Subject: Bench instrument for nucleic acid purification

Hello,

We sell reagents to diagnostic laboratories, where technicians still purify nucleic acid by hand. We want a benchtop instrument that does it with magnetic particles. We expect to sell 1,000 a year, and each may cost us €2,500, made and assembled.

It must treat twelve samples at a time, hold two plates, and run unattended for up to two hours. It has to take our disposables:
- 96-well plates, 127.76 x 85.48 mm and 44 mm high, with eight rows of twelve wells at 9 mm pitch, open from below;
- twelve-well elution strips at 9 mm pitch, 22.3 mm high, 3 g, which must not lift out with the comb;
- combs with a 12 x 110 mm flange and twelve closed sleeves, 47 mm long, whose bore narrows from 5.8 to 4 mm.

Nobody should touch a used comb, and no drop may fall into another sample. One row of each plate, and each strip, must be held anywhere from 10 to 65 °C. Some laboratories will want another plate later, so the part that fits the wells should change without rewiring.

The bench space is 450 mm wide and 600 mm deep, including plugs, under a shelf 600 mm up; the door has to open there, and stay wherever it is let go. One person must be able to lift the instrument, so 20 kg at most. Power comes from our standard adapter: 15 V, 6 A, 5.5 x 2.5 mm plug.

The inside is wiped with 70% ethanol and disinfected by ultraviolet light, which must go out when the door opens. A spilt plate, up to 96 ml, must not reach the electronics. The instrument ships by road, in a carton that lets through shocks of 20 g.

Please tell us how you would build it.

Regards,
Head of Products

# The design

**What the disposables and the bench decide**

The comb's sleeves are closed, so magnets can work inside them and carry the beads from row to row while the liquids stay put. Three motions follow: comb up and down, magnets up and down, and a move across eight rows and the strip. The hardest limits are the 450 mm width and the second plate. I take 25 N as the working load of each slide; it covers catching and releasing a comb.

**Reaching two plates in 450 mm**

1. *The plates ride on a turntable.* One plate lies at the front for loading and one at the back under the head; half a turn swaps them. A fixed tower that served both would need a longer arm. The rods now stand 143 mm ahead of the lift carriages. The front plate is 144 mm further, so the arm would double in length and bend eight times as far, and it would need another axis.

2. *The head crosses, not the table.* From the first row to the strip is 116 mm. The table is 304 mm across; sliding it would sweep 420 mm, and the 53 mm electronics bay makes that 473 mm. The tower travels 120 mm instead, on a size 15 profile rail. It moves across the rows, so a drop from a sleeve falls in its own sample's line of wells. The comb is set down before the table turns.

3. *A belt turns the table.* Pulleys of 80 and 16 teeth raise the motor's 0.26 N m to 1.3 N m. Half a turn needs no slip ring: a coiled cable of 3.25 turns winds and unwinds round the spindle.

**Moving magnets and comb separately**

4. *Two equal lifts of 110 mm.* The comb needs 60 mm to pass 20 mm above the plate. The rods need another 50 mm to leave the sleeves, and then stand 5 mm above the flange. A short magnet slide on the comb arm would save travel, but would hang a motor and its cable on that arm. Equal lifts share motor, rail and slider, which serves the cost.

5. *Steppers whose shafts are lead screws, lead 8 mm.* At 25 N and 40% efficiency each needs 25 x 0.008 / (2π x 0.4) = 0.08 N m; the motor holds 0.42 N m.

6. *Rods 57.5 mm long*, each a 4.2 mm steel shank with a 3 x 30 mm magnet. At the bottom they stop 1.5 mm short of the sleeves' ends.

7. *The arm picks up the comb itself.* The user stands the comb in a row. A 30° mouth centres the flange in a 12.3 x 110.3 mm seat, and two 0.3 mm spring clips snap under its ends. To release it, two pins on the magnet head hold the comb down while its arm rises 4 mm. I estimate 13 N to catch and 18 N to release.

**Heating what turns**

8. *Four separate stacks.* Each has a Peltier module under an aluminium heater plate, with a drilled block on top. Two screws with disc springs load the module: 2 x 357 N / (15 x 54 mm²) = 0.88 MPa. Thermistor and 98 °C fuse stay with the heater plate, so a plate's block changes with two screws and no wiring. The fuse guards unattended runs.

9. *Sinks under the table, on acetal insulators.* A 38 m³/h fan draws air along their fins. Four modules at 15 W warm that air by 60 / 12.7 = 5 K at free flow, more once the ducts resist.

10. *A weighted wire bail holds each strip.* At rest the wire lies on the shroud and just meets the strip. If the strip starts to lift, the bar of about 30 g holds each end back with roughly 0.4 N.

**Spills, ethanol and ultraviolet**

11. *The deck is a stainless tray.* A rim stands 7.5 mm proud round its hole, under the table's overhang. It holds (323 x 328 − π/4 x 289²) x 7.5 = 303 ml. A rim of 2.5 mm would hold 101 ml on a level bench, but only about 95 ml where the bench slopes 1 mm per metre. Sealant closes the joint round each heater plate, and the 0.5 mm gap between the deck's lip and each side wall, where liquid that runs down the wall would pass.

12. *Door pane and guard are PET*, which bears ethanol where acrylic crazes, and stops the lamp's UV-C. One unbroken film covers keys and screen. Two reed switches sense the door; one is to switch the lamp off without the controller, by a circuit on the main board that has still to be drawn.

13. *A torque insert of 0.5 N m holds the door.* Pane and handle pull with about 0.22 + 0.14 = 0.36 N m when level. The handle is extruded in PVC: in aluminium it would pull with 0.27 N m, and the 0.01 N m left over would be less than an insert may vary.

**Weight, cost and the road**

14. *A 6.35 mm aluminium base* carries everything. It weighs 2.5 kg; in steel it would weigh 7.2 kg.

15. *Sheet metal for the case, mouldings for the front.* At 1,000 a year a press tool or a cover-sized mould is hard to pay back, so the sheet parts are laser-cut and bent. The sloping bezel and hollow apron do earn moulds: recesses, windows and bosses come in one shot.

16. *A screw through the back locks the tower.* It weighs about 3 kg, so 20 g means about 600 N. Two foam blocks, which the user takes out first, are to steady table and lifts: one between table and comb arm, slotted for the rods, and one between the two arms. Neither is in the model yet.

**How each family is made**

- Cover, walls, brace, hood, bulkhead, angles: 1.52 mm 5052 sheet, laser-cut and bent with one radius, holes clear of bends.
- Deck and shield: stainless sheet, cut and bent; the deck's rim is rolled and welded.
- Drive plate: 3.04 mm steel, cut, bent and zinc plated; motor brackets: 3.04 mm 5052 sheet, bent once.
- Base: laser-cut plate, holes finished in a jig.
- Bezel, apron, keys: ABS mouldings; shrouds: PP. Even walls, draft, cored bosses.
- Turntable and arms: cut from plate, then milled; inside corners are round.
- Column, saddle, sliders, head bar, heater plates, hinge bar: sawn bar, milled or drilled.
- Sinks, blocks, handle: sawn extrusions, one section each.
- Spindle, housing, rod shanks, lock: turned; the seats of spindle and housing in one chucking each.
- Pane, guard, insulators, block frames: flat cut parts, through cuts only.
- Bails: bent 1.2 mm stainless wire.
- Comb clips: hard 301 strip, cut and formed.
- Bought: motors with screws, rails, bearings, belt, pulleys, magnets, Peltier modules, fan, lamp, ballast, display, switches, sockets, fasteners.

**Order of assembly**

1. Feet, cross rail, saddle and cross motor go on the base.
2. The tower is built with both lifts and the head, and dowelled to the saddle.
3. Table drive, hood, bulkhead and deck follow.
4. The table is built with sinks, heaters, blocks and bails, then screwed to the spindle.
5. Walls, guard, main board, fan, lamp and lock are fitted; sealant joins the deck to both walls.
6. Apron and bezel, completed at the bench, are screwed on; the cover closes the case.

**Check against the brief**

- Twelve samples, two plates: met; nests are 86.2 x 128.4 mm, and rods stand at 9 mm pitch. Strips and combs are to be tried: the seat leaves the flange 0.15 mm a side, and we need the outer diameters of the plate's and the strip's wells from you.
- Bench space: width met, 400 of 450 mm; depth not shown yet. Depth is about 486 mm over the handle with the door shut, which leaves 114 mm for plugs and the lock's knob; the door swings out to about 546 mm as it opens, which leaves 54 mm behind. The knob takes 23 mm; plugs and the bend of their cables have to be measured, and angled plugs used if they need more than 54 mm.
- Shelf: met; the door peaks at about 520 mm.
- Mass: to be weighed. Base, tower, cover and the table with its sinks and heaters make about 10 kg.
- Adapter: the plug fits; the load is to be tested. Modules 60 W, motors 12 W, lamp 8 W, fan 2 W and display 1 W make 83 W of 90 W, which leaves only 7 W for logic and losses. The controller must keep the lamp off while the modules work, which frees 8 W.
- 10 to 65 °C, and two hours unattended: to be tested.
- Change of block without rewiring: met, two screws.
- Used comb untouched: to be tested, since the clip forces are estimates.
- No drop into another sample: the direction of travel takes care of drips; splashes from mixing are to be tested. The closed sleeve is the only barrier, so a split one wets the rods. The head comes off by two thumb screws for cleaning; how a split is noticed must be worked out before release.
- Strip stays down: to be tested.
- Spill of 96 ml: to be tested on a sloping bench. By the sum the deck holds 303 ml on a level bench, and about 303 − 6 = 297 ml where the bench slopes 1 mm per metre. Sealant closes the gap along both walls.
- Ethanol and ultraviolet: materials chosen for wiping; long exposure of the plastics is to be tested. The lamp's cut-out has its own door switch; its circuit has still to be drawn, and the gap at which it trips is to be tested.
- Door stays put: to be tested. The margin is 0.5 − 0.36 = 0.14 N m, or 28% of the insert's torque; fully open, the door rests 149 − 47 − 90 = 12° past vertical.
- Shocks of 20 g: to be tested. The lock holds only the cross slide, and the thin walls that carry its brace let the tower shift about 3 mm before the sleeve meets the cover's back. Table and lifts have just their motors' detent until the two foam blocks are drawn and sized for 20 g. The walls must also be stiffened at the brace.
- €2,500: not costed; it needs quotes for parts, moulds and assembly. Shared lifts, laser-cut sheet and stock sections serve it.

design.py (build123d, millimetres) builds the pieces and their assembly, and ends with product, the parts list, where each made piece names the folder of its shop programs. Its other words: bodies: what moves as one, the first standing still; joins: how the copies of a body hold; joints: a tree, each at 0 in the pose drawn; stops: copies that meet at the end of a range; couples: gears, screws, belts and cables; springs: their two ends; cables: drawn only; order: each copy with the way it comes from, and how far; show: about six seconds of the product at work; bends: pressed aside as the other moves; in_place: wound, tied or threaded where it sits; yearly: how many are made in a year; spec: the ratings, loads, sizes and flows of such a product; aside: pushed off its place meanwhile. Part 1 of 4:

FILE: design.py
"""Magnetic particle nucleic acid purification instrument: twelve magnet rods in a sleeve comb work over a two-plate turntable."""
from functools import cache
from math import asin, atan2, cos, degrees, hypot, radians, sin, tan

from build123d import *


ON = (Align.CENTER, Align.CENTER, Align.MIN)
UNDER = (Align.CENTER, Align.CENTER, Align.MAX)
RIGHT, LEFT, BACK, FRONT, UP, DOWN = (1, 0, 0), (-1, 0, 0), (0, 1, 0), (0, -1, 0), (0, 0, 1), (0, 0, -1)
FLIP = Rot(180, 0, 0)
CLEAR, SEAT_D = {3: 3.4, 4: 4.5}, 6.4  # clearance holes for M3 and M4, and the counterbore for M3
PRESS, SLIP, SINK_D = {2: 1.98, 3: 2.98, 4: 3.97, 8: 7.97}, {3: 3.03, 4: 4.03}, 9.2  # reamed holes for m6 dowels, and the countersink for M4
SHEET, BRACKET_T, BRIGHT_T, PLATE_T, BOARD_T = 1.52, 3.04, 0.91, 9.525, 1.6
BEND = 2 * SHEET  # outer radius of a bend


def grid(xs, ys):
    return [(x, y) for x in xs for y in ys]


def pattern(dx, dy, x=0, y=0):
    return grid((x - dx / 2, x + dx / 2), (y - dy / 2, y + dy / 2))


def cross_on(d):
    return pattern(d * sin(radians(45)), d * sin(radians(45)))


def side_view(frame, y, z):
    return tuple((frame * Pos(0, y, z)).position)[1:]


# Case; its back is y = 0
FOOT_H, BASE_T, BASE_W, BASE_BACK, BASE_FRONT, BASE_NOTCH = 12, 6.35, 384, -9, -404.5, (133, -396)
FLOOR = FOOT_H + BASE_T
FEET = grid((-155, 165), (-35, -360))
BASE_VENT_X, BASE_VENT_W, BASE_VENT_ROWS = [-135 + 14 * k for k in range(16)], 7, ((-132, 42), (-382, 22))  # place and length of each row
COVER_W, COVER_TOP, COVER_LIP, COVER_BROW = 392, 334, 15, -262
COVER_EDGE = [(COVER_BROW, 322), (-443, 146), (-443, 125), (-406, 68), (-396, FOOT_H + SHEET)]  # inside the fascia's skirts
COVER_SCREWS = grid((-185, 185), (-70, -381))
BACK_NOTCH_X, BACK_NOTCH = -27, (308, 2)  # in the lower edge of the back
RIVETS, RIVET_HOLE = grid((-187.5, 187.5), [18 + 92.5 * k for k in range(4)]), 3.4
VENT_X, VENT, VENT_PITCH, VENT_BANKS = 163, (30.5, 5), 8.25, ((95.5, 7), (161.5, 7), (284.5, 5))
GRILLE_AT, GRILLE_PITCH, GRILLE_N, GRILLE_D = (-361.5, 133.5), 6, 6, 3
PORT_AT, PORT, USB_B_Z, USB_A_Z, JACK_AT = (159.5, 245.5), (18, 45.5), 260.5, 237, (163, 61)
USB_A, USB_B = (7, 14.5, 14), (11, 12, 16)
LOCK_X, LOCK_Z, LOCK_Y, LOCK_TRAVEL, LOCK_NOSE, LOCK_SEAT = -79, 194, -4, 8, 14, 3

# Fascia: FACE lies on the slope at the top of the door, CHIN on the apron's lower edge
FACE, CHIN = Pos(0, -317, 303) * Rot(47, 0, 0), Pos(0, -408, 5) * Rot(102, 0, 0)
FASCIA_W, BEZEL_WALL, APRON_WALL, EDGE_R, BROW_R, DRAFT, SEAM_GAP = 400, 3, 2.5, 6, 8, 1, 0.3
BROW, CROWN, NOSE, SEAM = (57, -7), (-100, 7.5), (-195, 2.5), (-229.5, -35)
BEZEL_SKIRT = [(-233, -33.5), (-213, -42), (-205, -30), (-188, -24), (-90, -25), (51, -36), (66.5, -19.2), (66.5, -17.2)]
APRON_FACE = [(-12, 2), (56, -2), (124, 24)]
APRON_SKIRT = [(-4, -19), (60, -20), (122, 2)]
BOSS_Z, BOSS_X, BEZEL_BOSS_Y, APRON_BOSS_Y = -16, (-178, 129), (44, -195), (28, 80)
ANGLE_L, ANGLE_NUT_Z = 21, -15  # angles on the lower bosses are screwed to the walls from outside
BAY_X, BAY_W, BAY_Z, BAY_R, BAY_CURVE = 158.5, 39, -9, 3, ((58, -9), (104, 16))
ROCKER_AT, ROCKER_CUT, FRONT_USB_AT, FRONT_USB_EARS, FRONT_USB_Z = (BAY_X, 44), (22, 19.2), (BAY_X, 84), 22, -16
FRONT_USB_CUT = (10.6, 19.6)  # the body of a USB stick, 9 x 18, passes it
DOOR_X, RECESS, RECESS_Z, RECESS_R, OPENING, OPENING_Y = -36, (251, 213), -12.5, 1.3, (234, 180), -112
PIVOT_Y, PIVOT_Z, PIVOT_L, PIVOT_IN, PIVOT_HOLE, DOOR_OPEN = -9, -4.5, 20, 13, 3.1, 149
BAR_D, BAR_L, BAR_SLOT, BAR_SLOT_END, BAR_SEAT_D, BAR_THREAD, BAR_SCREWS, BAR_GRUB = 14.287, 250, 204, 4, 7.4, 5.6, (-82, 0, 82), 121
PANE_W, PANE_L, PANE_T, PANE_Z, PANE_PLAY = 248, 202, 3.175, -3.5, 0.4
HANDLE_TILT, HANDLE_END, HANDLE_MID, HANDLE_T, HANDLE_BEVEL, HANDLE_LIP, HANDLE_GRIP = 32, 20, 28, 7, 2, 1.5, 5
BUMPERS = grid((DOOR_X - 121.5, DOOR_X + 121.5), (-209,))
FRICTION_D, FRICTION_L, FRICTION_SEAT, PIVOT_FLAT, PIVOT_PAD = 7, 12, 6.9, 1.2, 13  # the left pivot is a torque insert
MAGNET_X, MAGNET_Y, REED_OFFSET = 105, -200.2, 6  # each magnet faces one blade of its reed switch
PAD_X, PAD_Y, PAD, PAD_Z, OVERLAY_T, SCREEN_Y, SCREEN = 143.5, -93.5, (86, 183), 0.3, 0.2, -64.5, (66, 109)
KEYS_Y, KEY_PLAY, KEY_FLANGE, KEY_TRAVEL, SWITCH_H = -149, 0.25, 0.9, 0.25, 5  # the keys lie flush under the unbroken overlay
KEY_WALL, KEY_LASH = 1.5, 0.3  # a key rests on its switch, this far under the bezel
KEY_PLACES = {"Round key": [Pos(p) for p in pattern(57, 30)], "Arrow key": [Rot(0, 0, 90 * k) * Pos(14, 0) for k in range(4)], "Enter key": [Pos(0, 0)]}
KEYS = [place for places in KEY_PLACES.values() for place in places]
PANEL_BOARD, PANEL_SCREWS = (76, 48), pattern(29, 30)
SCREEN_Z = PAD_Z - BEZEL_WALL
KEY_Z, KEY_H = SCREEN_Z - KEY_LASH, BEZEL_WALL + KEY_LASH
PANEL_Z = KEY_Z - KEY_FLANGE - SWITCH_H

# Chamber and electronics bay
WALL_X, WALL_TOP, WALL_BACK, WALL_LIP, WALL_TAB, WALL_SCREW_Y = (-189, 140), 330, -10, 21, 9, (-110, -235, -360)  # inner faces
CLINCH_HOLE, LOOP_CLAMP, LOOP_AT = 5.4, (34, 8, 6), (-60, 115)
DECK_Z, DECK_T, DECK_HOLE, DECK_Y, DECK_FRONT_LIP, DECK_LIP = FLOOR + 95, 1.21, 289, (-430, -102), 19, 13
RIM_H, RIM_PROUD = 9, 7.5  # round the deck's hole, under the table: the deck holds a plate's 96 ml, on a sloping bench too
WALL_SEAL = (0.5, DECK_Y[1] - DECK_Y[0] + 4 * DECK_T, 3)  # fills the gap between the deck's lip and each wall
DUCT_X, DUCT_FEET, DUCT_FOOT, DUCT_SCREW_X, DUCT_SCREW_IN = (WALL_X[0] + 0.5, WALL_X[1] - 0.5), (-165, 116), 18, (-140, 60), 11  # of hood and bulkhead
HOOD_Z, HOOD_L, HOOD_HOLE, HOOD_NOTCH, HOOD_INLET, BULKHEAD_Y = 85, 180, 57, (12, 46), (36, 50), -105
AIR_SEAL_T, AIR_SEAL_Z, AIR_SEAL_ROOF = 3, -25, (322.5, 333.2)  # foam from the partition's edge to roof, bezel, display, key board and apron
AIR_SEAL_BEZEL = [(55.5, -10), (28, -5), (1.5, -1.5), (1.5, -2.5), (-4, -2.5), (-4, -6.5), (-124.8, -6.5), (-124.8, -10.3), (-173.2, -10.3), (-173.2, -2.5), (-197, -1.5), (-211, -6.5), (-222, -19), (-226, -35)]
AIR_SEAL_APRON = [(102, 9), (89, -2.3), (74, -9), (58, -11.3), (14, -11.3), (14, AIR_SEAL_Z), (89, AIR_SEAL_Z)]
DECK_POSTS = [(-88, -400), (28, -400), (-155, -125), (95, -125)]
BRACE_H, BRACE_END, BRACE_LIP, BRACE_RIVETS = 40, 25, 24, grid((-20,), (LOCK_Z - 13.5, LOCK_Z - 1.5))
TAB_Y, TAB_L = -1.9, 35
GUARD_Y, GUARD_T, GUARD_Z, GUARD_SCREW_Z = -265.5, 3, (184, 270), 220
GUARD_PIVOT, GUARD_TAB, GUARD_TAIL = 192, 12, 15  # its journals, and the tails that stop it under the blocks when it is folded
GUARD_BLOCK, GUARD_BLOCK_SCREWS, GUARD_SCREW_IN = (15.875, 12.7, 32), (200, 212), 4
LAMP_AT, LAMP_L, LAMP_D, SOCKET_SCREWS = (-276, 288), 288, 16, (-6, 6)  # T5 tube with G5 caps
FAN_AT, FAN_HOLES, BALLAST_AT, BALLAST_EARS, GROMMETS = (-262, 54.5), 50, (-210, 250), 92, [(-192, 50), (-90, 62), (-225, 295)]
BOARD, BOARD_AT, BOARD_LIFT, BOARD_SCREWS = (150, 200), (-79, 190), 12, grid((-69, 69), (-93, 22, 93))
USB_LUGS = [(67.2, z - BOARD_AT[1] + s * span / 2) for z, span in ((USB_B_Z, 12), (USB_A_Z, 13.1)) for s in (-1, 1)]
AXES = ("table", "cross", "comb", "magnet")
PLUGS = {**{f"{name} motor": (-50 + 26 * k, -92) for k, name in enumerate(AXES)}, **{f"{name} home": (-50 + 26 * k, -50) for k, name in enumerate(AXES)},
         "supply": (52, -90), "fan": (-68, -72), "blocks": (-66, -8), "stick": (-68, 38), "keys": (-68, 58), "display": (-40, 92), "lamp": (-5, 92), "door 1": (10, 92), "door 2": (21, 92)}
PANEL_PLUG = (28, 2)  # on the bay's side of the partition

# Turntable; a station is drawn as it stands at the front
TABLE_AT, TABLE_D, TABLE_Z, TABLE_T, HUB_SCREWS = (-30, -262), 304, 123, 7.94, grid((-21, 21), (0,))
PITCH, WELLS, ROW_X, STATION_Y = 9, 12, 58, -72
WELL_Y = [PITCH * (k - (WELLS - 1) / 2) for k in range(WELLS)]
NEST, NEST_X, NEST_LUGS, NEST_PIN = (86.2, 128.4), ROW_X - 3.5 * PITCH, (-46, 46), (-39, -60)  # SBS nest
NEST_Z, FRAME_W, FRAME_T = 4.76, 33.5, 0.46
MODULE, MODULE_T, HEATER, STACK_X = (15, 54), 5, (15.875, 88, 7.94), -3.5  # the module lies in heat paste under the middle of its heater plate
CLAMP_SCREWS, CLAMP_SEAT, DISC_SPRING, HEATER_THREAD = grid((STACK_X,), (-31, 31)), 6, (8, 3.2, 0.5, 0.55), 6.2  # 0.9 MPa on the module
INSULATOR, INSULATOR_T, LEAD_ROOM, JOINT_W, JOINT_H = (40, 243), 7.94, 8, 2.5, 2  # the joint round each heater plate is filled with sealant
FUSE, FUSE_Y, PROBE_Y, LEADS_Y = (11, 4, 4), 40.5, -40.5, (HEATER[1] + 1 + LEAD_ROOM) / 2
BLOCK_Z, BLOCK_PEGS, PEG_HOLE = MODULE_T + HEATER[2] - INSULATOR_T, grid((-7,), (-52, 52)), 3.2  # pegs in the table place each block, and leave it room to grow when hot
BLOCK_W, BLOCK_L, BLOCK_H, BLOCK_TOE, BLOCK_SCREWS, BLOCK_SEAT, POCKET_FLOOR = 9, 110, 17, 11.5, grid((-6.2,), (-36, 36)), 1.5, 2.7
ROW_POCKET, STRIP_POCKET, ROW_GAP, ROW_GAP_Z = 7.9, 7.4, 4.763, 7
SINK_W, SINK_L, SINK_H, SINK_BASE, FIN_T, FINS, SINK_SCREWS, FIN_GAPS = 40, 232, 27, 8, 1.6, 9, pattern(28.8, 8), (6.35, 9.525)
SHROUD, SHROUD_H, SHROUD_WALL, SHROUD_DRAFT, SHROUD_BRIM, SHROUD_SCREWS = (23, 125), 18, 1.5, 7, 23, grid((-18.5,), (-42, 42))
HINGE_X, HINGE_W, HINGE_L, HINGE_H, HINGE_SCREWS = 11.7, 10.5, 114, 4, grid((17.7,), (-42, 42))
WIRE_D, WIRE_R, BAIL_X, BAIL_Z, BAIL_Y, BAIL_STUB, BAIL_OPEN = 1.2, 2.4, 13.4, 0.7, 59, 12, 98
BAIL = [(0, 0), (-3.1, 22), (-17.5, 22), (-19.5, 17.9), (-36.5, 17.9)]
WEIGHT_D, WEIGHT_L, WEIGHT_BORE, TAB_T, TAB_BORE = 6.35, 112, (1.3, 9.5), 12.7, 6.4
HOUSING_D, HOUSING_TOP, HOUSING_BORE, HOUSING_SCREWS, BEARING = 56, 59, 33, cross_on(46), (17, 35, 10)  # shifted under the comb before its screws are tightened
BELT_Z, STOP_Z, STOP_R, STOP_D, STOP_L, FINGER_W, BELT_SPAN = 79, 69.5, 34.5, 8, 40, 24, 89.7  # the stop pin's end is also the table's home flag
SPINDLE = [(54, TABLE_Z), (26, 113), (20, BELT_Z + 10.5), (BEARING[0], HOUSING_TOP), (11.7, 40), (14, 37.35), (0, 29)]  # diameter, and where it begins
PULLEY_D, PINION_D, DRIVE_W, SENSOR_LIFT = 50.42, 9.68, 58, 5  # GT2, 80 and 16 teeth
COIL_R, COIL_Z, COIL_TURNS, COIL_CLIP, TABLE_PLUG, TABLE_PLUG_AT = 27, (90, 109.5), 3.25, (14, 10, 9), (25, 26, 11), (-22, -80)  # the blocks' cable winds round the spindle

# Tower
HEAD_X, HEAD_Y = TABLE_AT[0] + ROW_X, TABLE_AT[1] - STATION_Y
CROSS, LIFT_TRAVEL, RODS_OUT, LEAD = (-118, 2), 110, 50, 8
COLUMN_W, COLUMN_BACK, COLUMN_TOP, LIFT_X, SHIELD_SCREW_Z = 95.25, -24, 326, 22, (140, 260)
COLUMN_FACE = COLUMN_BACK - PLATE_T
LIFT_RAIL = dict(length=144, w=12, h=8, pitch=25, holes=6, top=13, wide=27, long=34.7, bolts=pattern(15, 20), deep=3.5)  # miniature rail 12
CROSS_RAIL = dict(length=178, w=15, h=10, pitch=40, holes=5, top=16, wide=32, long=58.8, bolts=pattern(25, 25), deep=4)  # miniature rail 15, long carriage
SADDLE, SADDLE_SEAT, SADDLE_SCREWS = (54, 44.45, 38.1), 21.5, grid((-20, 20), (8, 30))
SADDLE_LIP, SADDLE_PINS, CARRIAGE_PLAY = 3.175, grid((-20, 20), (19,)), 0.05  # saddle and sliders straddle their carriages
SADDLE_Z, CROSS_Y, CROSS_MID = FLOOR + CROSS_RAIL["top"], COLUMN_FACE - SADDLE[1] / 2, HEAD_X + sum(CROSS) / 2
MOTOR_W, MOTOR_SCREWS, MOTOR_PILOT, SCREW_L, NUT_SCREWS, NUT_BORE = 42.3, pattern(31, 31), 22, 200, cross_on(16), 10.7  # NEMA 17
AXIS_H, BRACKET_W, BRACKET_FOOT, BRACKET_SCREWS, CROSS_MOTOR_X, LIFT_MOTOR_Z = 38.5, 43, 28, grid((-13, 13), (-19,)), 88, 125
SLIDER, SLIDER_TOP, SLIDER_LIP, SLIDER_SEAT, SLIDER_SEAT_D = (31.75, 15.875, 28.575), 17.5, 1.587, 13, 5.8
ARM_SCREWS, ARM_PINS, ARM_W = (-4.5, 4.5), (-12, 12), 20
SLIDER_Y, SCREW_Y = COLUMN_FACE - LIFT_RAIL["top"], COLUMN_FACE - AXIS_H
COMB_LOW, MAGNET_LOW = 174.6, 199.2  # the arms' undersides at the bottom of their travel, where the seat meets a comb that stands in the plate
COMB_Z, MAGNET_Z = COMB_LOW + LIFT_TRAVEL, MAGNET_LOW + LIFT_TRAVEL
LIFTS = [(LIFT_X, COMB_LOW, COMB_Z), (-LIFT_X, MAGNET_LOW, MAGNET_Z)]
SHIELD_Y, SHIELD_Z, SHIELD_TOP, SHIELD_SLOT = -96, 105, 327.5, (26, 168, 322)
ARM_REACH, COMB_FLANGE, COMB_L, COMB_SEAT, COMB_PLAY, SEAT_LEAD, SEAT_ANGLE, ROD_SLOT = 70, (12, 110, 1.6), 47, 4.2, 0.15, 2.6, 30, (122, 6)
CLIP_T, CLIP_W, CLIP_R, CLIP_FOOT, CLIP_SCREWS = 0.3, 5, 1.2, (16, 8), grid((-4, 4), (66,))
CLIP_KNEE, CLIP_RAMP, CLIP_LIP = (55.3, -6.4), (2.4, 45), (4, 35)  # length and lean of the ramp that draws the flange up, and of the lead-in
STRIPPERS, STRIPPER_L, STRIP_STROKE = grid((0,), (-45, 45)), 20, 4  # they hold the comb down in its row while its arm rises off it
HEAD_BAR, HEAD_SCREWS, HEAD_HOLE = (12.7, 132, 7.938), grid((0,), (-60, 60)), 3.2
ROD_L, SHANK_D, SPIGOT, MAGNET, MAGNET_SUNK, GLUE_BORE = 57.5, 4.2, (3, 7.5), (3, 30), 6, 3.1  # the rods are bonded in a jig that holds their tips in line
SENSOR_EYE = 6

# Places that follow from the sizes
RAIL_HOLES = lambda rail: [rail["pitch"] * (k - (rail["holes"] - 1) / 2) for k in range(rail["holes"])]
RAIL_STOPS = lambda rail, travel: [s * ((travel + rail["long"]) / 2 + 2) for s in (-1, 1)]
LIFT_MID = lambda low: low - SLIDER_TOP + LIFT_TRAVEL / 2
WALL_SCREWS = grid(BOSS_X, WALL_SCREW_Y)
CROSS_STOPS = [(CROSS_MID + d, CROSS_Y) for d in RAIL_STOPS(CROSS_RAIL, CROSS[1] - CROSS[0])]
CROSS_RAIL_SCREWS = [(CROSS_MID + d, CROSS_Y) for d in RAIL_HOLES(CROSS_RAIL)]
CROSS_RAIL_PINS = [(CROSS_MID + d, CROSS_Y + CROSS_RAIL["w"] / 2 + 2) for d in (-60, 60)]  # each rail is screwed down against two pins
CROSS_BRACKET_SCREWS = [(CROSS_MOTOR_X - z, CROSS_Y + x) for x, z in BRACKET_SCREWS]
CROSS_SENSOR = (HEAD_X, CROSS_Y - CROSS_RAIL["wide"] / 2 - SENSOR_EYE)
LIFT_STOPS = [(x, LIFT_MID(low) + d) for x, low, _ in LIFTS for d in RAIL_STOPS(LIFT_RAIL, LIFT_TRAVEL)]
LIFT_RAIL_SCREWS = [(x, LIFT_MID(low) + d) for x, low, _ in LIFTS for d in RAIL_HOLES(LIFT_RAIL)]
LIFT_RAIL_PINS = [(x - x / LIFT_X * (LIFT_RAIL["w"] / 2 + 2), LIFT_MID(low) + d) for x, low, _ in LIFTS for d in (-50, 50)]
LIFT_BRACKET_SCREWS = [(x + dx, LIFT_MOTOR_Z + dz) for x, _, _ in LIFTS for dx, dz in BRACKET_SCREWS]
LIFT_SENSORS = [(x + x / LIFT_X * (LIFT_RAIL["wide"] / 2 + SENSOR_EYE), z - SLIDER_TOP) for x, _, z in LIFTS]
STATIONS = [Rot(0, 0, a) * Pos(0, STATION_Y) for a in (0, 180)]
ROWS, STRIPS = ([s * Pos(x, 0) for s in STATIONS] for x in (ROW_X, -ROW_X))
SINKS, TABLE_SENSOR = [Rot(0, 0, a) * Pos(ROW_X, 0) for a in (0, 180)], (0, -STOP_R - SENSOR_EYE)
DUCT_SCREWS = grid(DUCT_SCREW_X, [TABLE_AT[1] + s * (HOOD_L / 2 + DUCT_SCREW_IN) for s in (-1, 1)]) + grid(DUCT_SCREW_X, (BULKHEAD_Y + SHEET + DUCT_SCREW_IN,))
DECK_X = (DUCT_X[0] + 2 * DECK_T, DUCT_X[1] - 2 * DECK_T)
ANGLE_X, ANGLE_ROWS = WALL_X[1] - BOSS_X[1], ((CHIN, APRON_BOSS_Y), (FACE, BEZEL_BOSS_Y[1:]))
GUARD_BLOCK_Y = GUARD_Y + GUARD_T / 2 + GUARD_BLOCK[1] / 2
GUARD_BLOCK_X = (WALL_X[0] + GUARD_BLOCK[0] / 2, WALL_X[1] - GUARD_BLOCK[0] / 2)
GUARD_SCREW_X = (GUARD_BLOCK_X[0] + GUARD_SCREW_IN, GUARD_BLOCK_X[1] - GUARD_SCREW_IN)
NUT_AT = lambda side: (side * LIFT_X, SCREW_Y - HEAD_Y)
ON_SLIDER = lambda side, xs: [(side * LIFT_X + dx, SLIDER_Y - SLIDER[1] / 2 - HEAD_Y) for dx in xs]
CLIPS = [Rot(0, 0, a) for a in (0, 180)]


def at(point, way=UP):
    """A place whose z axis points that way."""
    return Plane(origin=point, z_dir=way).location


def each(places, points, z=0):
    return [place * Pos(*p, z) for place in places for p in points]


def drill(places, d, depth=None):
    with Locations(*places):
        Hole(d / 2, depth)


def front_view(y):
    """The plane at y whose axes are the product's x and z; it faces the front."""
    return Plane.XZ.offset(-y)


def flange(a, b, out, up, length=0, t=SHEET):
    """A square bend and its leg on the edge from a to b of the sheet's face that looks up."""
    along = Vector(b) - Vector(a)
    with BuildPart() as leg:
        with BuildSketch(Plane(origin=Vector(a) + Vector(up) * t, x_dir=out, z_dir=Vector(out).cross(Vector(up)))):
            Circle(2 * t)
            Circle(t, mode=Mode.SUBTRACT)
            Rectangle(2 * t, 2 * t, align=(Align.MIN, Align.MAX), mode=Mode.INTERSECT)
            if length:
                with Locations((t, 0)):
                    Rectangle(t, length - t, align=Align.MIN)
        extrude(amount=along.length, dir=along.normalized())
    return leg.part


def turned(*profile):
    """A round body from its corners (radius, z)."""
    with BuildPart() as body:
        with BuildSketch(Plane.XZ):
            with BuildLine():
                Polyline(*profile, close=True)
            make_face()
        revolve(axis=Axis.Z)
    return body.part


# ---- Case

def make_base():
    with BuildPart() as base:
        with BuildSketch() as outline:
            w, (nx, ny) = BASE_W / 2, BASE_NOTCH
            Polygon((-w, BASE_BACK), (-w, BASE_FRONT), (nx - 8, BASE_FRONT), (nx, ny), (w, ny), (w, BASE_BACK), align=None)
            fillet(outline.vertices(), 4)
            for y, length in BASE_VENT_ROWS:
                with Locations(grid(BASE_VENT_X, (y,))):
                    SlotOverall(length, BASE_VENT_W, rotation=90, mode=Mode.SUBTRACT)
        extrude(amount=BASE_T)
        drill(FEET + COVER_SCREWS + DUCT_SCREWS + CROSS_BRACKET_SCREWS, 4)
        drill(CROSS_STOPS + CROSS_RAIL_PINS, PRESS[4])
        with Locations([at((*p, 0), DOWN) for p in WALL_SCREWS]):
            CounterSinkHole(CLEAR[4] / 2, SINK_D / 2, counter_sink_angle=90)
        drill(CROSS_RAIL_SCREWS + [CROSS_SENSOR], 3)
        drill(each([Pos(TABLE_AT)], HOUSING_SCREWS), CLEAR[4])
        drill(DECK_POSTS, CLEAR[4])
    return base.part


def make_cover():
    w, roof, shoulder, back = COVER_W / 2, COVER_TOP - SHEET, COVER_TOP - BEND, -SHEET - BEND - 0.03
    hem = COVER_EDGE[-1][1]
    with BuildPart() as cover:
        with BuildSketch(Plane.YZ.offset(w)):  # side
            with BuildLine():
                Polyline(COVER_EDGE[-1], (back, hem), (back, shoulder), (COVER_BROW, shoulder), *COVER_EDGE[:3])
                ThreePointArc(*COVER_EDGE[2:])
            make_face()
        extrude(amount=SHEET, dir=LEFT)
        add(flange((w - BEND, COVER_BROW, roof), (w - BEND, back, roof), RIGHT, DOWN))
        add(flange((w - SHEET, back, hem), (w - SHEET, back, shoulder - 3), BACK, LEFT, COVER_LIP - SHEET))
        add(flange((w - SHEET, -389, hem), (w - SHEET, -22, hem), DOWN, LEFT, COVER_LIP))
        mirror(about=Plane.YZ)
        with Locations((0, (COVER_BROW - BEND) / 2, roof)):
            Box(COVER_W - 2 * BEND, -COVER_BROW - BEND, SHEET, align=ON)
        add(flange((BEND - w, -BEND, roof), (w - BEND, -BEND, roof), BACK, DOWN, 4))
        with BuildSketch(front_view(0)):  # back
            foot = FOOT_H - SHEET - BACK_NOTCH[1]
            with Locations((0, foot)):
                Rectangle(COVER_W - 1, roof - 4 - foot, align=(Align.CENTER, Align.MIN))
            with Locations((BACK_NOTCH_X, foot)):
                RectangleRounded(BACK_NOTCH[0], 2 * BACK_NOTCH[1], 1.5, mode=Mode.SUBTRACT)
            with Locations([(VENT_X, z + k * VENT_PITCH) for z, n in VENT_BANKS for k in range(n)]):
                SlotOverall(*VENT, mode=Mode.SUBTRACT)
            with Locations(PORT_AT):
                RectangleRounded(*PORT, 1, mode=Mode.SUBTRACT)
            with Locations(JACK_AT):
                Circle(8, mode=Mode.SUBTRACT)
            with Locations((LOCK_X, LOCK_Z)):
                Circle(11, mode=Mode.SUBTRACT)
        extrude(amount=SHEET)
        drill([at((x, 0, z), BACK) for x, z in RIVETS], RIVET_HOLE, 2 * BEND)
        drill([(x, y, FOOT_H) for x, y in COVER_SCREWS], 5, SHEET)
        with BuildSketch(Plane.YZ.offset(w)):
            with Locations(GRILLE_AT), GridLocations(GRILLE_PITCH, GRILLE_PITCH, GRILLE_N, GRILLE_N):
                Circle(GRILLE_D / 2)
        extrude(amount=-SHEET, mode=Mode.SUBTRACT)
    return cover.part


def wall(x, inward, back):
    """A chamber wall whose face at x looks inward, with a lip for the base and a tab for the bezel's brow."""
    seat = FLOOR + BEND
    chin = [side_view(CHIN, y, BOSS_Z - BEND) for y in (APRON_BOSS_Y[0] - WALL_TAB, APRON_BOSS_Y[1] + WALL_TAB)]
    slope = [side_view(FACE, y, BOSS_Z - BEND) for y in (BEZEL_BOSS_Y[1] - WALL_TAB, BEZEL_BOSS_Y[0] + WALL_TAB)]
    with BuildPart() as side:
        with BuildSketch(Plane.YZ.offset(x)):
            Polygon((back, seat), (back, WALL_TOP), (-250, WALL_TOP), *slope[::-1], (slope[0][0] + 4, DECK_Z), *chin[::-1], (chin[0][0] + 3, seat), align=None)
            with Locations((GUARD_Y, GUARD_PIVOT)):
                Circle(hypot(GUARD_TAB, GUARD_T) / 2 + 0.15, mode=Mode.SUBTRACT)
            with Locations([(GUARD_BLOCK_Y, z) for z in GUARD_BLOCK_SCREWS] + [(LAMP_AT[0] + d, LAMP_AT[1] + 3) for d in SOCKET_SCREWS]):
                Circle(CLEAR[3] / 2, mode=Mode.SUBTRACT)
            with Locations(BRACE_RIVETS):
                Circle(RIVET_HOLE / 2, mode=Mode.SUBTRACT)
            with Locations([side_view(frame, y, BOSS_Z + ANGLE_NUT_Z) for frame, ys in ANGLE_ROWS for y in ys]):
                Circle(5 / 2, mode=Mode.SUBTRACT)
        extrude(amount=SHEET, dir=-Vector(inward))
        add(flange((x, -372, seat), (x, -90, seat), DOWN, inward, WALL_LIP))
        add(flange(*[(x, *side_view(FACE, BEZEL_BOSS_Y[0] + d, BOSS_Z - BEND)) for d in (-WALL_TAB, WALL_TAB)], Plane(FACE).z_dir, inward, WALL_LIP))
        drill(each([FACE], grid(BOSS_X, BEZEL_BOSS_Y[:1]), BOSS_Z), 4.2, SHEET)
        drill([(*p, FLOOR + SHEET) for p in WALL_SCREWS], CLINCH_HOLE, SHEET)
    return side.part


def make_left_wall():
    return wall(WALL_X[0], RIGHT, WALL_BACK)


def make_partition():
    x, back = WALL_X[1] + SHEET, TAB_Y - BEND
    with BuildPart() as partition:
        add(wall(WALL_X[1], LEFT, back))
        for z, h in ((JACK_AT[1], 30), (PORT_AT[1], PORT[1] + 12)):
            add(flange((x, back, z - h / 2), (x, back, z + h / 2), BACK, RIGHT, TAB_L))
        with BuildSketch(front_view(TAB_Y)):
            with Locations(JACK_AT):
                Circle(6.1)
            for z, (w, h, _) in ((USB_B_Z, USB_B), (USB_A_Z, USB_A)):
                with Locations((WALL_X[1] + BOARD_LIFT + BOARD_T + w / 2, z)):
                    RectangleRounded(w + 1.5, h + 1.5, 0.8)
        extrude(amount=SHEET, mode=Mode.SUBTRACT)
        with BuildSketch(Plane.YZ.offset(WALL_X[1])):
            for d, points in ((56, [FAN_AT]), (5.2, pattern(FAN_HOLES, FAN_HOLES, *FAN_AT)), (20, GROMMETS), (4.2, [(BOARD_AT[0] + y, BOARD_AT[1] + z) for y, z in BOARD_SCREWS]),
                              (RIVET_HOLE, [(BALLAST_AT[0] + s * BALLAST_EARS / 2, BALLAST_AT[1]) for s in (-1, 1)])):
                with Locations(points):
                    Circle(d / 2)
        extrude(amount=SHEET, mode=Mode.SUBTRACT)
    return partition.part


def make_brace():
    ends = (WALL_X[0] + BEND, WALL_X[1] - BEND)
    with BuildPart() as brace:
        with BuildSketch(front_view(0)):
            with Locations((sum(ends) / 2, -BRACE_H / 2)):
                Rectangle(ends[1] - ends[0], BRACE_END, align=(Align.CENTER, Align.MIN))
                Rectangle(ends[1] - ends[0] - 2 * BRACE_END, BRACE_H, align=(Align.CENTER, Align.MIN))
            with Locations((LOCK_X, 0)):
                Circle(6.5, mode=Mode.SUBTRACT)  # the lock is set in line with the column before its nut is tightened
        extrude(amount=SHEET)
        for x, out in zip(ends, (LEFT, RIGHT)):
            add(flange((x, -SHEET, -BRACE_H / 2), (x, -SHEET, BRACE_END - BRACE_H / 2), out, FRONT, BRACE_LIP))
        for z, out in ((-BRACE_H / 2, DOWN), (BRACE_H / 2, UP)):
            add(flange((ends[0] + BRACE_END, -SHEET, z), (ends[1] - BRACE_END, -SHEET, z), out, FRONT, 9))
        drill([at((0, y - LOCK_Y, z - LOCK_Z), RIGHT) for y, z in BRACE_RIVETS], RIVET_HOLE)
    return brace.part


def make_angle():
    """It lies under a boss of the fascia, with its leg against the wall at +x."""
    with BuildPart() as angle:
        with Locations((ANGLE_X - BEND, 0)):
            Box(WALL_LIP - BEND, 2 * WALL_TAB, SHEET, align=(Align.MAX, Align.CENTER, Align.MAX))
        drill([(0, 0)], 4.2)
        add(flange((ANGLE_X - BEND, -WALL_TAB, -SHEET), (ANGLE_X - BEND, WALL_TAB, -SHEET), RIGHT, DOWN, ANGLE_L - SHEET))
        drill([at((ANGLE_X, 0, ANGLE_NUT_Z), RIGHT)], CLINCH_HOLE, SHEET)
    return angle.part


def make_air_seal():
    low, high = AIR_SEAL_ROOF
    roof = [side_view(FACE, 50, AIR_SEAL_Z), (WALL_BACK, low), (WALL_BACK, high), (COVER_BROW - 0.5, high), (COVER_BROW - 0.5, 337)]
    nose = [(-433, DECK_Z + 3), side_view(FACE, BEZEL_BOSS_Y[1] - WALL_TAB, AIR_SEAL_Z)]
    with BuildPart() as seal:
        with BuildSketch(Plane.YZ):
            Polygon(*roof, *(side_view(FACE, *p) for p in AIR_SEAL_BEZEL), *(side_view(CHIN, *p) for p in AIR_SEAL_APRON), *nose, align=None)
        extrude(amount=AIR_SEAL_T, dir=RIGHT)
    return seal.part


def duct_foot(y, out):
    """The foot of an upright sheet whose face at y looks out; it ends short of the walls' lips."""
    return flange((DUCT_FEET[0], y, FLOOR + BEND), (DUCT_FEET[1], y, FLOOR + BEND), DOWN, out, DUCT_FOOT)


def make_hood():
    """It covers the table's drive, and the fan draws on it: air gets in only along the fins, through an inlet under each sink."""
    (x0, x1), reach = DUCT_X, HOOD_L / 2 - BEND
    with BuildPart() as hood:
        with BuildSketch(Plane.XY.offset(HOOD_Z)):
            with Locations(((x0 + x1) / 2, TABLE_AT[1])):
                Rectangle(x1 - x0, 2 * reach)
            with Locations(TABLE_AT):
                Circle(HOOD_HOLE / 2, mode=Mode.SUBTRACT)
                RectangleRounded(*HOOD_NOTCH, 4, align=(Align.CENTER, Align.MIN), mode=Mode.SUBTRACT)
                with Locations(SINKS):
                    RectangleRounded(*HOOD_INLET, 4, mode=Mode.SUBTRACT)
        extrude(amount=SHEET)
        for s in (-1, 1):
            y = TABLE_AT[1] + s * reach
            add(flange((x0, y, HOOD_Z), (x1, y, HOOD_Z), (0, s, 0), DOWN, HOOD_Z - FLOOR - BEND))
            add(duct_foot(y + s * BEND, (0, s, 0)))
        drill([(*p, FLOOR + SHEET) for p in DUCT_SCREWS[:4]], CLEAR[4], SHEET)
    return hood.part


def make_bulkhead():
    """It shuts the cooling air under the deck off from the tower and the samples."""
    with BuildPart() as bulkhead:
        with Locations((DUCT_X[0], BULKHEAD_Y, FLOOR + BEND)):
            Box(DUCT_X[1] - DUCT_X[0], SHEET, DECK_Z - 0.5 - FLOOR - BEND, align=Align.MIN)
        add(duct_foot(BULKHEAD_Y + SHEET, BACK))
        drill([(*p, FLOOR + SHEET) for p in DUCT_SCREWS[4:]], CLEAR[4], SHEET)
    return bulkhead.part


def make_deck():
    """A tray; its corners are filled with sealant."""
    (x0, x1), (y0, y1) = DECK_X, DECK_Y
    with BuildPart() as deck:
        with BuildSketch():
            with Locations((x0, y0)):
                Rectangle(x1 - x0, y1 - y0, align=Align.MIN)
            with Locations(TABLE_AT):
                Circle(DECK_HOLE / 2, mode=Mode.SUBTRACT)
        extrude(amount=DECK_T)
        for y, out, lip in ((y0, FRONT, DECK_FRONT_LIP), (y1, BACK, DECK_LIP)):
            add(flange((x0, y, DECK_T), (x1, y, DECK_T), out, UP, lip, DECK_T))
        for x, out in ((x0, LEFT), (x1, RIGHT)):
            add(flange((x, y0, DECK_T), (x, y1, DECK_T), out, UP, DECK_LIP, DECK_T))
        drill(DECK_POSTS, 4)
    return deck.part


def make_deck_rim():
    return tube(DECK_HOLE, DECK_HOLE - 2 * DECK_T, RIM_H)


# ---- Fascia

def slab(outline, inset):
    """A side outline drawn across the fascia's width, with draft and round edges."""
    with BuildPart() as body:
        with BuildSketch(Plane.YZ):
            add(outline)
            if inset:
                offset(amount=-inset, kind=Kind.INTERSECTION)
        extrude(amount=FASCIA_W, both=True)
        with BuildSketch(Plane.XY.offset(-80)):
            Rectangle(FASCIA_W + 2 * (50 * tan(radians(DRAFT)) - inset), 600)
        extrude(amount=120, taper=DRAFT, mode=Mode.INTERSECT)
        sides = [e for f in body.faces().filter_by(lambda f: abs(f.normal_at().X) > 0.9) for e in f.edges()]
        fillet([e for e in sides if e.bounding_box().max.Z > -40 and e.center().Z > -60 and abs(e.center().Y) < 240 and e not in ShapeList(sides).filter_by(Axis.Z, tolerance=1.1)], EDGE_R - inset)
    return body.part


def behind(*runs):
    """All that lies behind a skirt's rear edge, given as lines (two points) and arcs (three)."""
    with BuildPart() as rest:
        with BuildSketch(Plane.YZ):
            with BuildLine():
                for run in runs:
                    Line(*run) if len(run) == 2 else ThreePointArc(*run)
                (y0, z0), (y1, z1) = runs[0][0], runs[-1][-1]
                Polyline((y1, z1), (300, z1), (300, -100), (-300, -100), (-300, z0), (y0, z0))
            make_face()
        extrude(amount=FASCIA_W, both=True)
    return rest.part


def bosses(points, z, screw, within):
    """Screw bosses that stand on the inside of a moulding and end at z."""
    with BuildPart() as posts:
        with Locations([(*p, z) for p in points]):
            Cone(screw + 0.4, screw + 0.4 + 50 * tan(radians(DRAFT)), 50, align=ON)
            Cone(0.41 * screw, 0.41 * screw - 25 * tan(radians(DRAFT)) / 2, 25, align=ON, mode=Mode.SUBTRACT)
        add(within, mode=Mode.INTERSECT)
    return posts.part


@cache
def bezel_body(inset=0):
    with BuildSketch() as outline:
        with BuildLine():
            face = ThreePointArc(BROW, CROWN, NOSE)
            nose = TangentArc(NOSE, SEAM, tangent=face % 1)
            jaw = PolarLine(SEAM, 40, direction=nose % 1)
            roof = PolarLine(BROW, 90, -FACE.orientation.X)
            Line(jaw @ 1, roof @ 1)
        make_face()
        fillet(outline.vertices().sort_by_distance(BROW)[0], BROW_R)
    with BuildPart() as body:
        add(slab(outline.sketch, inset))
        for x, y, z, (w, h) in ((DOOR_X, -RECESS[1] / 2, RECESS_Z, RECESS), (PAD_X, PAD_Y, PAD_Z, (PAD[0] + 0.6, PAD[1] + 0.6))):
            with BuildSketch(Plane.XY.offset(z - inset)), Locations((x, y)):
                RectangleRounded(w + 2 * inset, h + 2 * inset, RECESS_R + inset)
            extrude(amount=30, taper=-2, mode=Mode.SUBTRACT)
    return body.part


def bezel_behind():
    s = BEZEL_SKIRT
    return behind(s[:2], s[1:4], s[3:6], s[5:7], s[6:])


def key_outline(name, grow=0):
    with BuildSketch() as key:
        if name == "Round key":
            Circle(7.5 + grow)
        elif name == "Enter key":
            RectangleRounded(12.5 + 2 * grow, 12.5 + 2 * grow, 1 + grow)
        else:
            Polygon((-4.5, -7.5), (9, 0), (-4.5, 7.5), align=None)
            fillet(key.vertices(), 0.8)
            if grow:
                offset(amount=grow)
    return key.sketch


def pad_windows():
    with BuildSketch() as windows:
        with Locations((PAD_X, SCREEN_Y)):
            RectangleRounded(*SCREEN, 1)
        for name, places in KEY_PLACES.items():
            with Locations([Pos(PAD_X, KEYS_Y) * p for p in places]):
                add(key_outline(name, KEY_PLAY))
    return windows.sketch


def pivot_pads():
    """They thicken the recess's walls where the door's pins bear"""
    with BuildPart() as pads:
        with BuildSketch(Plane.XY.offset(RECESS_Z - BEZEL_WALL)), Locations((DOOR_X, PIVOT_Y)):
            Rectangle(RECESS[0] + 3 * BEZEL_WALL, PIVOT_PAD)
        extrude(amount=20, taper=-DRAFT)
        add(bezel_body(BEZEL_WALL / 2), mode=Mode.INTERSECT)
    return pads.part


def make_bezel(drilled=True):
    with BuildPart() as bezel:
        add(bezel_body())
        add(bezel_body(BEZEL_WALL), mode=Mode.SUBTRACT)
        add(bezel_behind(), mode=Mode.SUBTRACT)
        add(pivot_pads())
        add(bosses(grid(BOSS_X, BEZEL_BOSS_Y), BOSS_Z, 3.5, bezel_body(BEZEL_WALL / 2)))
        add(bosses([(PAD_X + x, KEYS_Y + y) for x, y in PANEL_SCREWS], PANEL_Z, 2.2, bezel_body(BEZEL_WALL / 2)))
        with BuildSketch(Plane.XY.offset(RECESS_Z)) as opening:
            with Locations((DOOR_X, OPENING_Y)):
                Rectangle(*OPENING)
            chamfer(opening.vertices(), 7)
        extrude(amount=-BEZEL_WALL, mode=Mode.SUBTRACT)
        with BuildSketch(Plane.XY.offset(PAD_Z)):
            add(pad_windows())
        extrude(amount=-BEZEL_WALL, mode=Mode.SUBTRACT)
        if drilled:
            for d, way in ((FRICTION_SEAT, LEFT), (PIVOT_HOLE, RIGHT)):
                with Locations(at((DOOR_X, PIVOT_Y, PIVOT_Z), way)):
                    Cylinder(d / 2, RECESS[0] / 2 + 2 * BEZEL_WALL, align=ON, mode=Mode.SUBTRACT)
    return bezel.part


@cache
def apron_body(inset=0):
    with BuildSketch() as outline:
        with BuildLine():
            ThreePointArc(*APRON_FACE)
            Polyline(APRON_FACE[2], (APRON_FACE[2][0], -70), (APRON_FACE[0][0], -70), APRON_FACE[0])
        make_face()
    with BuildPart() as bay:  # the recess for the switch and the port
        with BuildSketch(Plane.YZ):
            with BuildLine():
                rise = TangentArc(*BAY_CURVE, tangent=(1, 0))
                y, z, _ = PolarLine(BAY_CURVE[1], 28, direction=rise % 1) @ 1
                Polyline((y, z), (-30, z), (-30, BAY_Z), BAY_CURVE[0])
            make_face()
            if inset:
                offset(amount=inset, kind=Kind.INTERSECTION)
        extrude(amount=FASCIA_W)
        with BuildSketch(Plane.XY.offset(BAY_Z - 5)), Locations((BAY_X, 0)):
            Rectangle(BAY_W - 4 + 2 * inset, 300)
        extrude(amount=60, taper=-12, mode=Mode.INTERSECT)
        fillet([e for e in bay.edges() if e.center().Z < z - 5 and e.bounding_box().size.Y > 5], BAY_R + inset)
    with BuildPart() as body:
        add(slab(outline.sketch, inset))
        add(bay.part, mode=Mode.SUBTRACT)
        seam = CHIN.inverse() * FACE * at((0, *SEAM), (0, SEAM[1] - BEZEL_SKIRT[1][1], BEZEL_SKIRT[1][0] - SEAM[0])) * Pos(0, 0, -SEAM_GAP)
        for end, keep in ((Plane(seam), Keep.BOTTOM), (Plane(CHIN.inverse() * Pos(CHIN.position)), Keep.TOP)):
            if not inset:
                split(bisect_by=end, keep=keep)
    return body.part


def apron_behind():
    return behind(APRON_SKIRT)


def make_apron():
    with BuildPart() as apron:
        add(apron_body())
        add(apron_body(APRON_WALL), mode=Mode.SUBTRACT)
        add(apron_behind(), mode=Mode.SUBTRACT)
        add(bosses(grid(BOSS_X, APRON_BOSS_Y), BOSS_Z, 3.5, apron_body(APRON_WALL / 2)))
        add(bosses([(FRONT_USB_AT[0] + s * FRONT_USB_EARS / 2, FRONT_USB_AT[1]) for s in (-1, 1)], FRONT_USB_Z, 2.2, apron_body(APRON_WALL / 2)))
        with BuildSketch(Plane.XY.offset(BAY_Z)), Locations(ROCKER_AT):
            Rectangle(*ROCKER_CUT)
        extrude(amount=-APRON_WALL, mode=Mode.SUBTRACT)
        with BuildSketch(Plane.XY.offset(FRONT_USB_Z)), Locations(FRONT_USB_AT):
            Rectangle(*FRONT_USB_CUT)
        extrude(amount=25, taper=DRAFT, mode=Mode.SUBTRACT)
    return apron.part


def make_overlay():
    """One film seals keys and screen."""
    with BuildPart() as overlay:
        with BuildSketch(), Locations((PAD_X, PAD_Y)):
            RectangleRounded(*PAD, 1)
        extrude(amount=OVERLAY_T)
    return overlay.part


def make_screen_window():
    with BuildPart() as window:
        with BuildSketch():
            RectangleRounded(SCREEN[0] - 0.6, SCREEN[1] - 0.6, 1)
        extrude(amount=BEZEL_WALL)
    return window.part


def make_key(name):
    with BuildPart() as key:
        extrude(key_outline(name), amount=KEY_H, dir=UP, taper=DRAFT)
        extrude(key_outline(name, 0.9), amount=KEY_FLANGE, dir=DOWN)
        if name != "Arrow key":  # hollow round the stem that presses the switch
            with BuildSketch(Plane.XY.offset(-KEY_FLANGE)):
                add(key_outline(name, -KEY_WALL / 2))
                offset(amount=-KEY_WALL / 2, kind=Kind.INTERSECTION)
            extrude(amount=KEY_FLANGE + KEY_H - KEY_WALL, taper=DRAFT, mode=Mode.SUBTRACT)
            with Locations((0, 0, -KEY_FLANGE)):
                Cone(1.2, 1.3, KEY_H, align=ON)
    return key.part


def make_panel_board():
    with BuildPart() as board:
        with BuildSketch():
            RectangleRounded(*PANEL_BOARD, 2)
        extrude(amount=BOARD_T)
        drill(PANEL_SCREWS, 2.7)
    return board.part


def make_main_board():
    with BuildPart() as board:
        with BuildSketch():
            RectangleRounded(*BOARD, 2)
        extrude(amount=BOARD_T)
        drill(BOARD_SCREWS, 3.2)
        drill(USB_LUGS, 2.3)
    return board.part


# ---- Door, about its pivot

def make_hinge_bar():
    with BuildPart() as bar:
        Cylinder(BAR_D / 2, BAR_L, rotation=(0, 90, 0))
        with BuildSketch(front_view(BAR_SLOT_END)), Locations((0, PANE_Z + (PANE_T - PANE_PLAY) / 2)):
            RectangleRounded(BAR_SLOT, PANE_T + PANE_PLAY, PANE_T / 2)
        extrude(amount=BAR_D, mode=Mode.SUBTRACT)
        for x in BAR_SCREWS:  # the screws bear on the pane, and clamp it to the slot's far wall
            for d, top in ((BAR_SEAT_D, PANE_Z), (3, BAR_THREAD)):
                with Locations((x, 0, top)):
                    Cylinder(d / 2, BAR_D, align=UNDER, mode=Mode.SUBTRACT)
        drill([at((s * BAR_L / 2, 0, 0), (s, 0, 0)) for s in (-1, 1)], 3, PIVOT_L)
        with Locations([(s * BAR_GRUB, 0) for s in (-1, 1)]):
            Cylinder(3 / 2, BAR_D, align=UNDER, mode=Mode.SUBTRACT)
    return bar.part


def make_pane():
    tongue = BAR_SLOT - 2 * PANE_T
    with BuildPart() as pane:
        with BuildSketch() as outline:
            with Locations((0, -PANE_L)):
                Rectangle(PANE_W, PANE_L - BAR_D / 2 - 0.4, align=(Align.CENTER, Align.MIN))
                Rectangle(tongue, PANE_L + BAR_SLOT_END - 0.3, align=(Align.CENTER, Align.MIN))
            fillet(outline.vertices(), 1)
        extrude(amount=PANE_T)
        drill(grid(BAR_SCREWS, (0,)), CLEAR[3])
    return pane.part

def handle_section():
    """A blade, and a channel that takes the pane's edge."""
    pane, reach = Rot(0, 0, HANDLE_TILT), HANDLE_MID + 0.5
    with BuildSketch() as section:
        Polygon((-reach, 0), (0, 0), tuple((pane * Pos(HANDLE_GRIP, HANDLE_LIP)).position)[:2], (-4, HANDLE_T), (-reach, HANDLE_T), align=None)
        with Locations(pane * Pos(HANDLE_GRIP, -PANE_T / 2)):
            Rectangle(HANDLE_GRIP + HANDLE_LIP, PANE_T + 2 * HANDLE_LIP, align=(Align.MAX, Align.CENTER))
            Rectangle(2 * HANDLE_GRIP, PANE_T + PANE_PLAY, mode=Mode.SUBTRACT)
    return section.sketch


def handle_bow():
    w = PANE_W / 2
    with BuildSketch() as bow:
        with BuildLine():
            ThreePointArc((w, -HANDLE_END), (0, -HANDLE_MID), (-w, -HANDLE_END))
            Polyline((-w, -HANDLE_END), (-w, 10), (w, 10), (w, -HANDLE_END))
        make_face()
        fillet(bow.vertices().group_by(Axis.Y)[0], 6)
    return bow.sketch


def make_handle():
    with BuildPart() as handle:
        with BuildSketch(Plane.XY.offset(HANDLE_T)):
            add(handle_bow())
        extrude(amount=2 * HANDLE_T, dir=DOWN)
        chamfer(handle.edges().group_by(Axis.Z)[-1].sort_by(Axis.Y)[:-1], HANDLE_BEVEL)
        with BuildSketch(Plane.YZ):
            add(handle_section())
        extrude(amount=PANE_W, both=True, mode=Mode.INTERSECT)
    return handle.part


# ---- Guard and transport lock

def make_guard():
    mid, span = sum(WALL_X) / 2, WALL_X[1] - WALL_X[0]
    with BuildPart() as guard:
        with BuildSketch():
            with Locations((mid, sum(GUARD_Z) / 2 - GUARD_PIVOT)):
                RectangleRounded(span - 1, GUARD_Z[1] - GUARD_Z[0], 3)
            with Locations(grid(GUARD_BLOCK_X, (0,))):
                RectangleRounded(GUARD_BLOCK[0] - 1, 2 * GUARD_TAIL, 3)
            with Locations((mid, 0)):
                Rectangle(span + 9, GUARD_TAB)  # the two journals, relieved at their roots
            with Locations(pattern(span - 1, GUARD_TAB + GUARD_T, mid)):
                Circle(GUARD_T / 2, mode=Mode.SUBTRACT)
        extrude(amount=GUARD_T)
        drill(grid(GUARD_SCREW_X, (GUARD_SCREW_Z - GUARD_PIVOT,)), CLEAR[3])
    return guard.part


def make_guard_block():
    foot = GUARD_PIVOT + GUARD_T / 2
    with BuildPart() as block:
        Box(*GUARD_BLOCK, align=ON)
        drill([at((0, 0, z - foot), RIGHT) for z in GUARD_BLOCK_SCREWS] + [at((GUARD_SCREW_IN, 0, GUARD_SCREW_Z - foot), FRONT)], 3)
    return block.part


LOCK_KNOB = LOCK_NOSE + LOCK_TRAVEL
LOCK_SLEEVE = [(3.1, -8), (6, -8), (6, 0), (8, 0), (8, LOCK_NOSE), (4.5, LOCK_NOSE), (4.5, LOCK_SEAT), (3.1, LOCK_SEAT)]
LOCK_SCREW = [(0, -18), (2.4, -18), (3, -17.4), (3, -8.8), (2.5, -8.8), (2.5, -8), (3, -8), (3, LOCK_KNOB), (7.5, LOCK_KNOB), (7.5, LOCK_KNOB + 4.5), (7, LOCK_KNOB + 5), (0, LOCK_KNOB + 5)]
LOCK_SLOT, LOCK_SPRING = (12, 1.587, 1.5), {"wire": 0.6, "outer": 8, "active_coils": 6, "free_length": 26}


def make_lock_sleeve():
    return turned(*LOCK_SLEEVE)


def make_lock_screw():
    with BuildPart() as screw:
        add(turned(*LOCK_SCREW))
        with BuildSketch(Plane.XY.offset(LOCK_SCREW[-1][1])):
            SlotOverall(*LOCK_SLOT[:2])
        extrude(amount=-LOCK_SLOT[2], mode=Mode.SUBTRACT)
    return screw.part


def make_lock_spring():
    return tube(LOCK_SPRING["outer"], LOCK_SPRING["outer"] - 2 * LOCK_SPRING["wire"], LOCK_KNOB - LOCK_SEAT)


# ---- Turntable

def nest_outline():
    w, h = NEST
    with BuildSketch() as nest:
        with Locations((-1, 0)):
            Rectangle(w + 2, h)
        with Locations(grid((-w / 2 - 2,), NEST_LUGS)):  # the plate bears on two lugs
            Rectangle(4, 5, mode=Mode.SUBTRACT)
        fillet(nest.vertices().filter_by(lambda v: abs(v.Y) < h / 2 - 1 and v.X > -w / 2 - 1), 0.3)
        fillet(nest.vertices().filter_by(lambda v: abs(v.Y) > h / 2 - 1 or v.X < -w / 2 - 1), 1.65)
    return nest.sketch


def frame_outline(grow=0):
    with BuildSketch() as frame, Locations(((NEST[0] - FRAME_W) / 2, 0)):
        RectangleRounded(FRAME_W + 2 * grow, NEST[1] + 2 * grow, 1.65)
    return frame.sketch


def window_outline(grow, length=HEATER[1]):
    with BuildSketch() as window, Locations((STACK_X, 0)):
        RectangleRounded(HEATER[0] + 2 * grow, length + 2 * grow, grow)
    return window.sketch


NESTS = [s * Pos(NEST_X, 0) for s in STATIONS]


def make_table():
    with BuildPart() as table:
        Cylinder(TABLE_D / 2, TABLE_T, align=ON)
        chamfer(table.edges().filter_by(GeomType.CIRCLE).sort_by(Axis.Z)[-1], 1)
        for outline, places, floor in ((nest_outline(), NESTS, NEST_Z), (frame_outline(), NESTS, NEST_Z - FRAME_T),
                                       (window_outline(JOINT_W, BLOCK_L), STRIPS, NEST_Z - FRAME_T), (window_outline(JOINT_W), ROWS + STRIPS, 0)):
            with BuildSketch(Plane.XY.offset(floor)), Locations(places):
                add(outline)
            extrude(amount=TABLE_T, mode=Mode.SUBTRACT)
        drill(each(STRIPS, SHROUD_SCREWS + HINGE_SCREWS), 3)
        drill(each(NESTS, [NEST_PIN]), PRESS[2])
        drill(each(ROWS + STRIPS, BLOCK_PEGS), PRESS[3])
        drill(each(SINKS, SINK_SCREWS), 3, 5.6)
        with Locations([(*p, TABLE_T) for p in HUB_SCREWS]):
            CounterSinkHole(CLEAR[4] / 2, SINK_D / 2, counter_sink_angle=90)
    return table.part


def make_frame():
    with BuildPart() as frame:
        with BuildSketch():
            add(frame_outline(-0.2))
            with Locations((ROW_X - NEST_X, 0)):
                add(window_outline(0.8), mode=Mode.SUBTRACT)
        extrude(amount=FRAME_T)
        drill(each([Pos(ROW_X - NEST_X, 0)], BLOCK_PEGS), 3.6)
    return frame.part


def make_insulator():
    """It holds a sink off the table; the leads of each stack leave its window toward the hub, at -x."""
    with BuildPart() as insulator:
        with BuildSketch():
            RectangleRounded(*INSULATOR, 8)
            with Locations(each(STATIONS, [(STACK_X, LEAD_ROOM / 2)])):
                RectangleRounded(HEATER[0] + 4, HEATER[1] + 1 + LEAD_ROOM, 1, mode=Mode.SUBTRACT)
            with Locations([(0, s * (STATION_Y + LEADS_Y)) for s in (-1, 1)]):
                Rectangle(INSULATOR[0], LEAD_ROOM, align=(Align.MAX, Align.CENTER), mode=Mode.SUBTRACT)
        extrude(amount=INSULATOR_T)
        drill(SINK_SCREWS, CLEAR[3])
    return insulator.part


def make_heater_plate():
    """It stays in the table with its module, sensor and fuse; the block for another plate format goes on with two screws."""
    with BuildPart() as plate:
        with Locations((STACK_X, 0)):
            Box(*HEATER, align=UNDER)
        drill(BLOCK_SCREWS + [(*p, -HEATER[2]) for p in CLAMP_SCREWS], 3, HEATER_THREAD)
    return plate.part
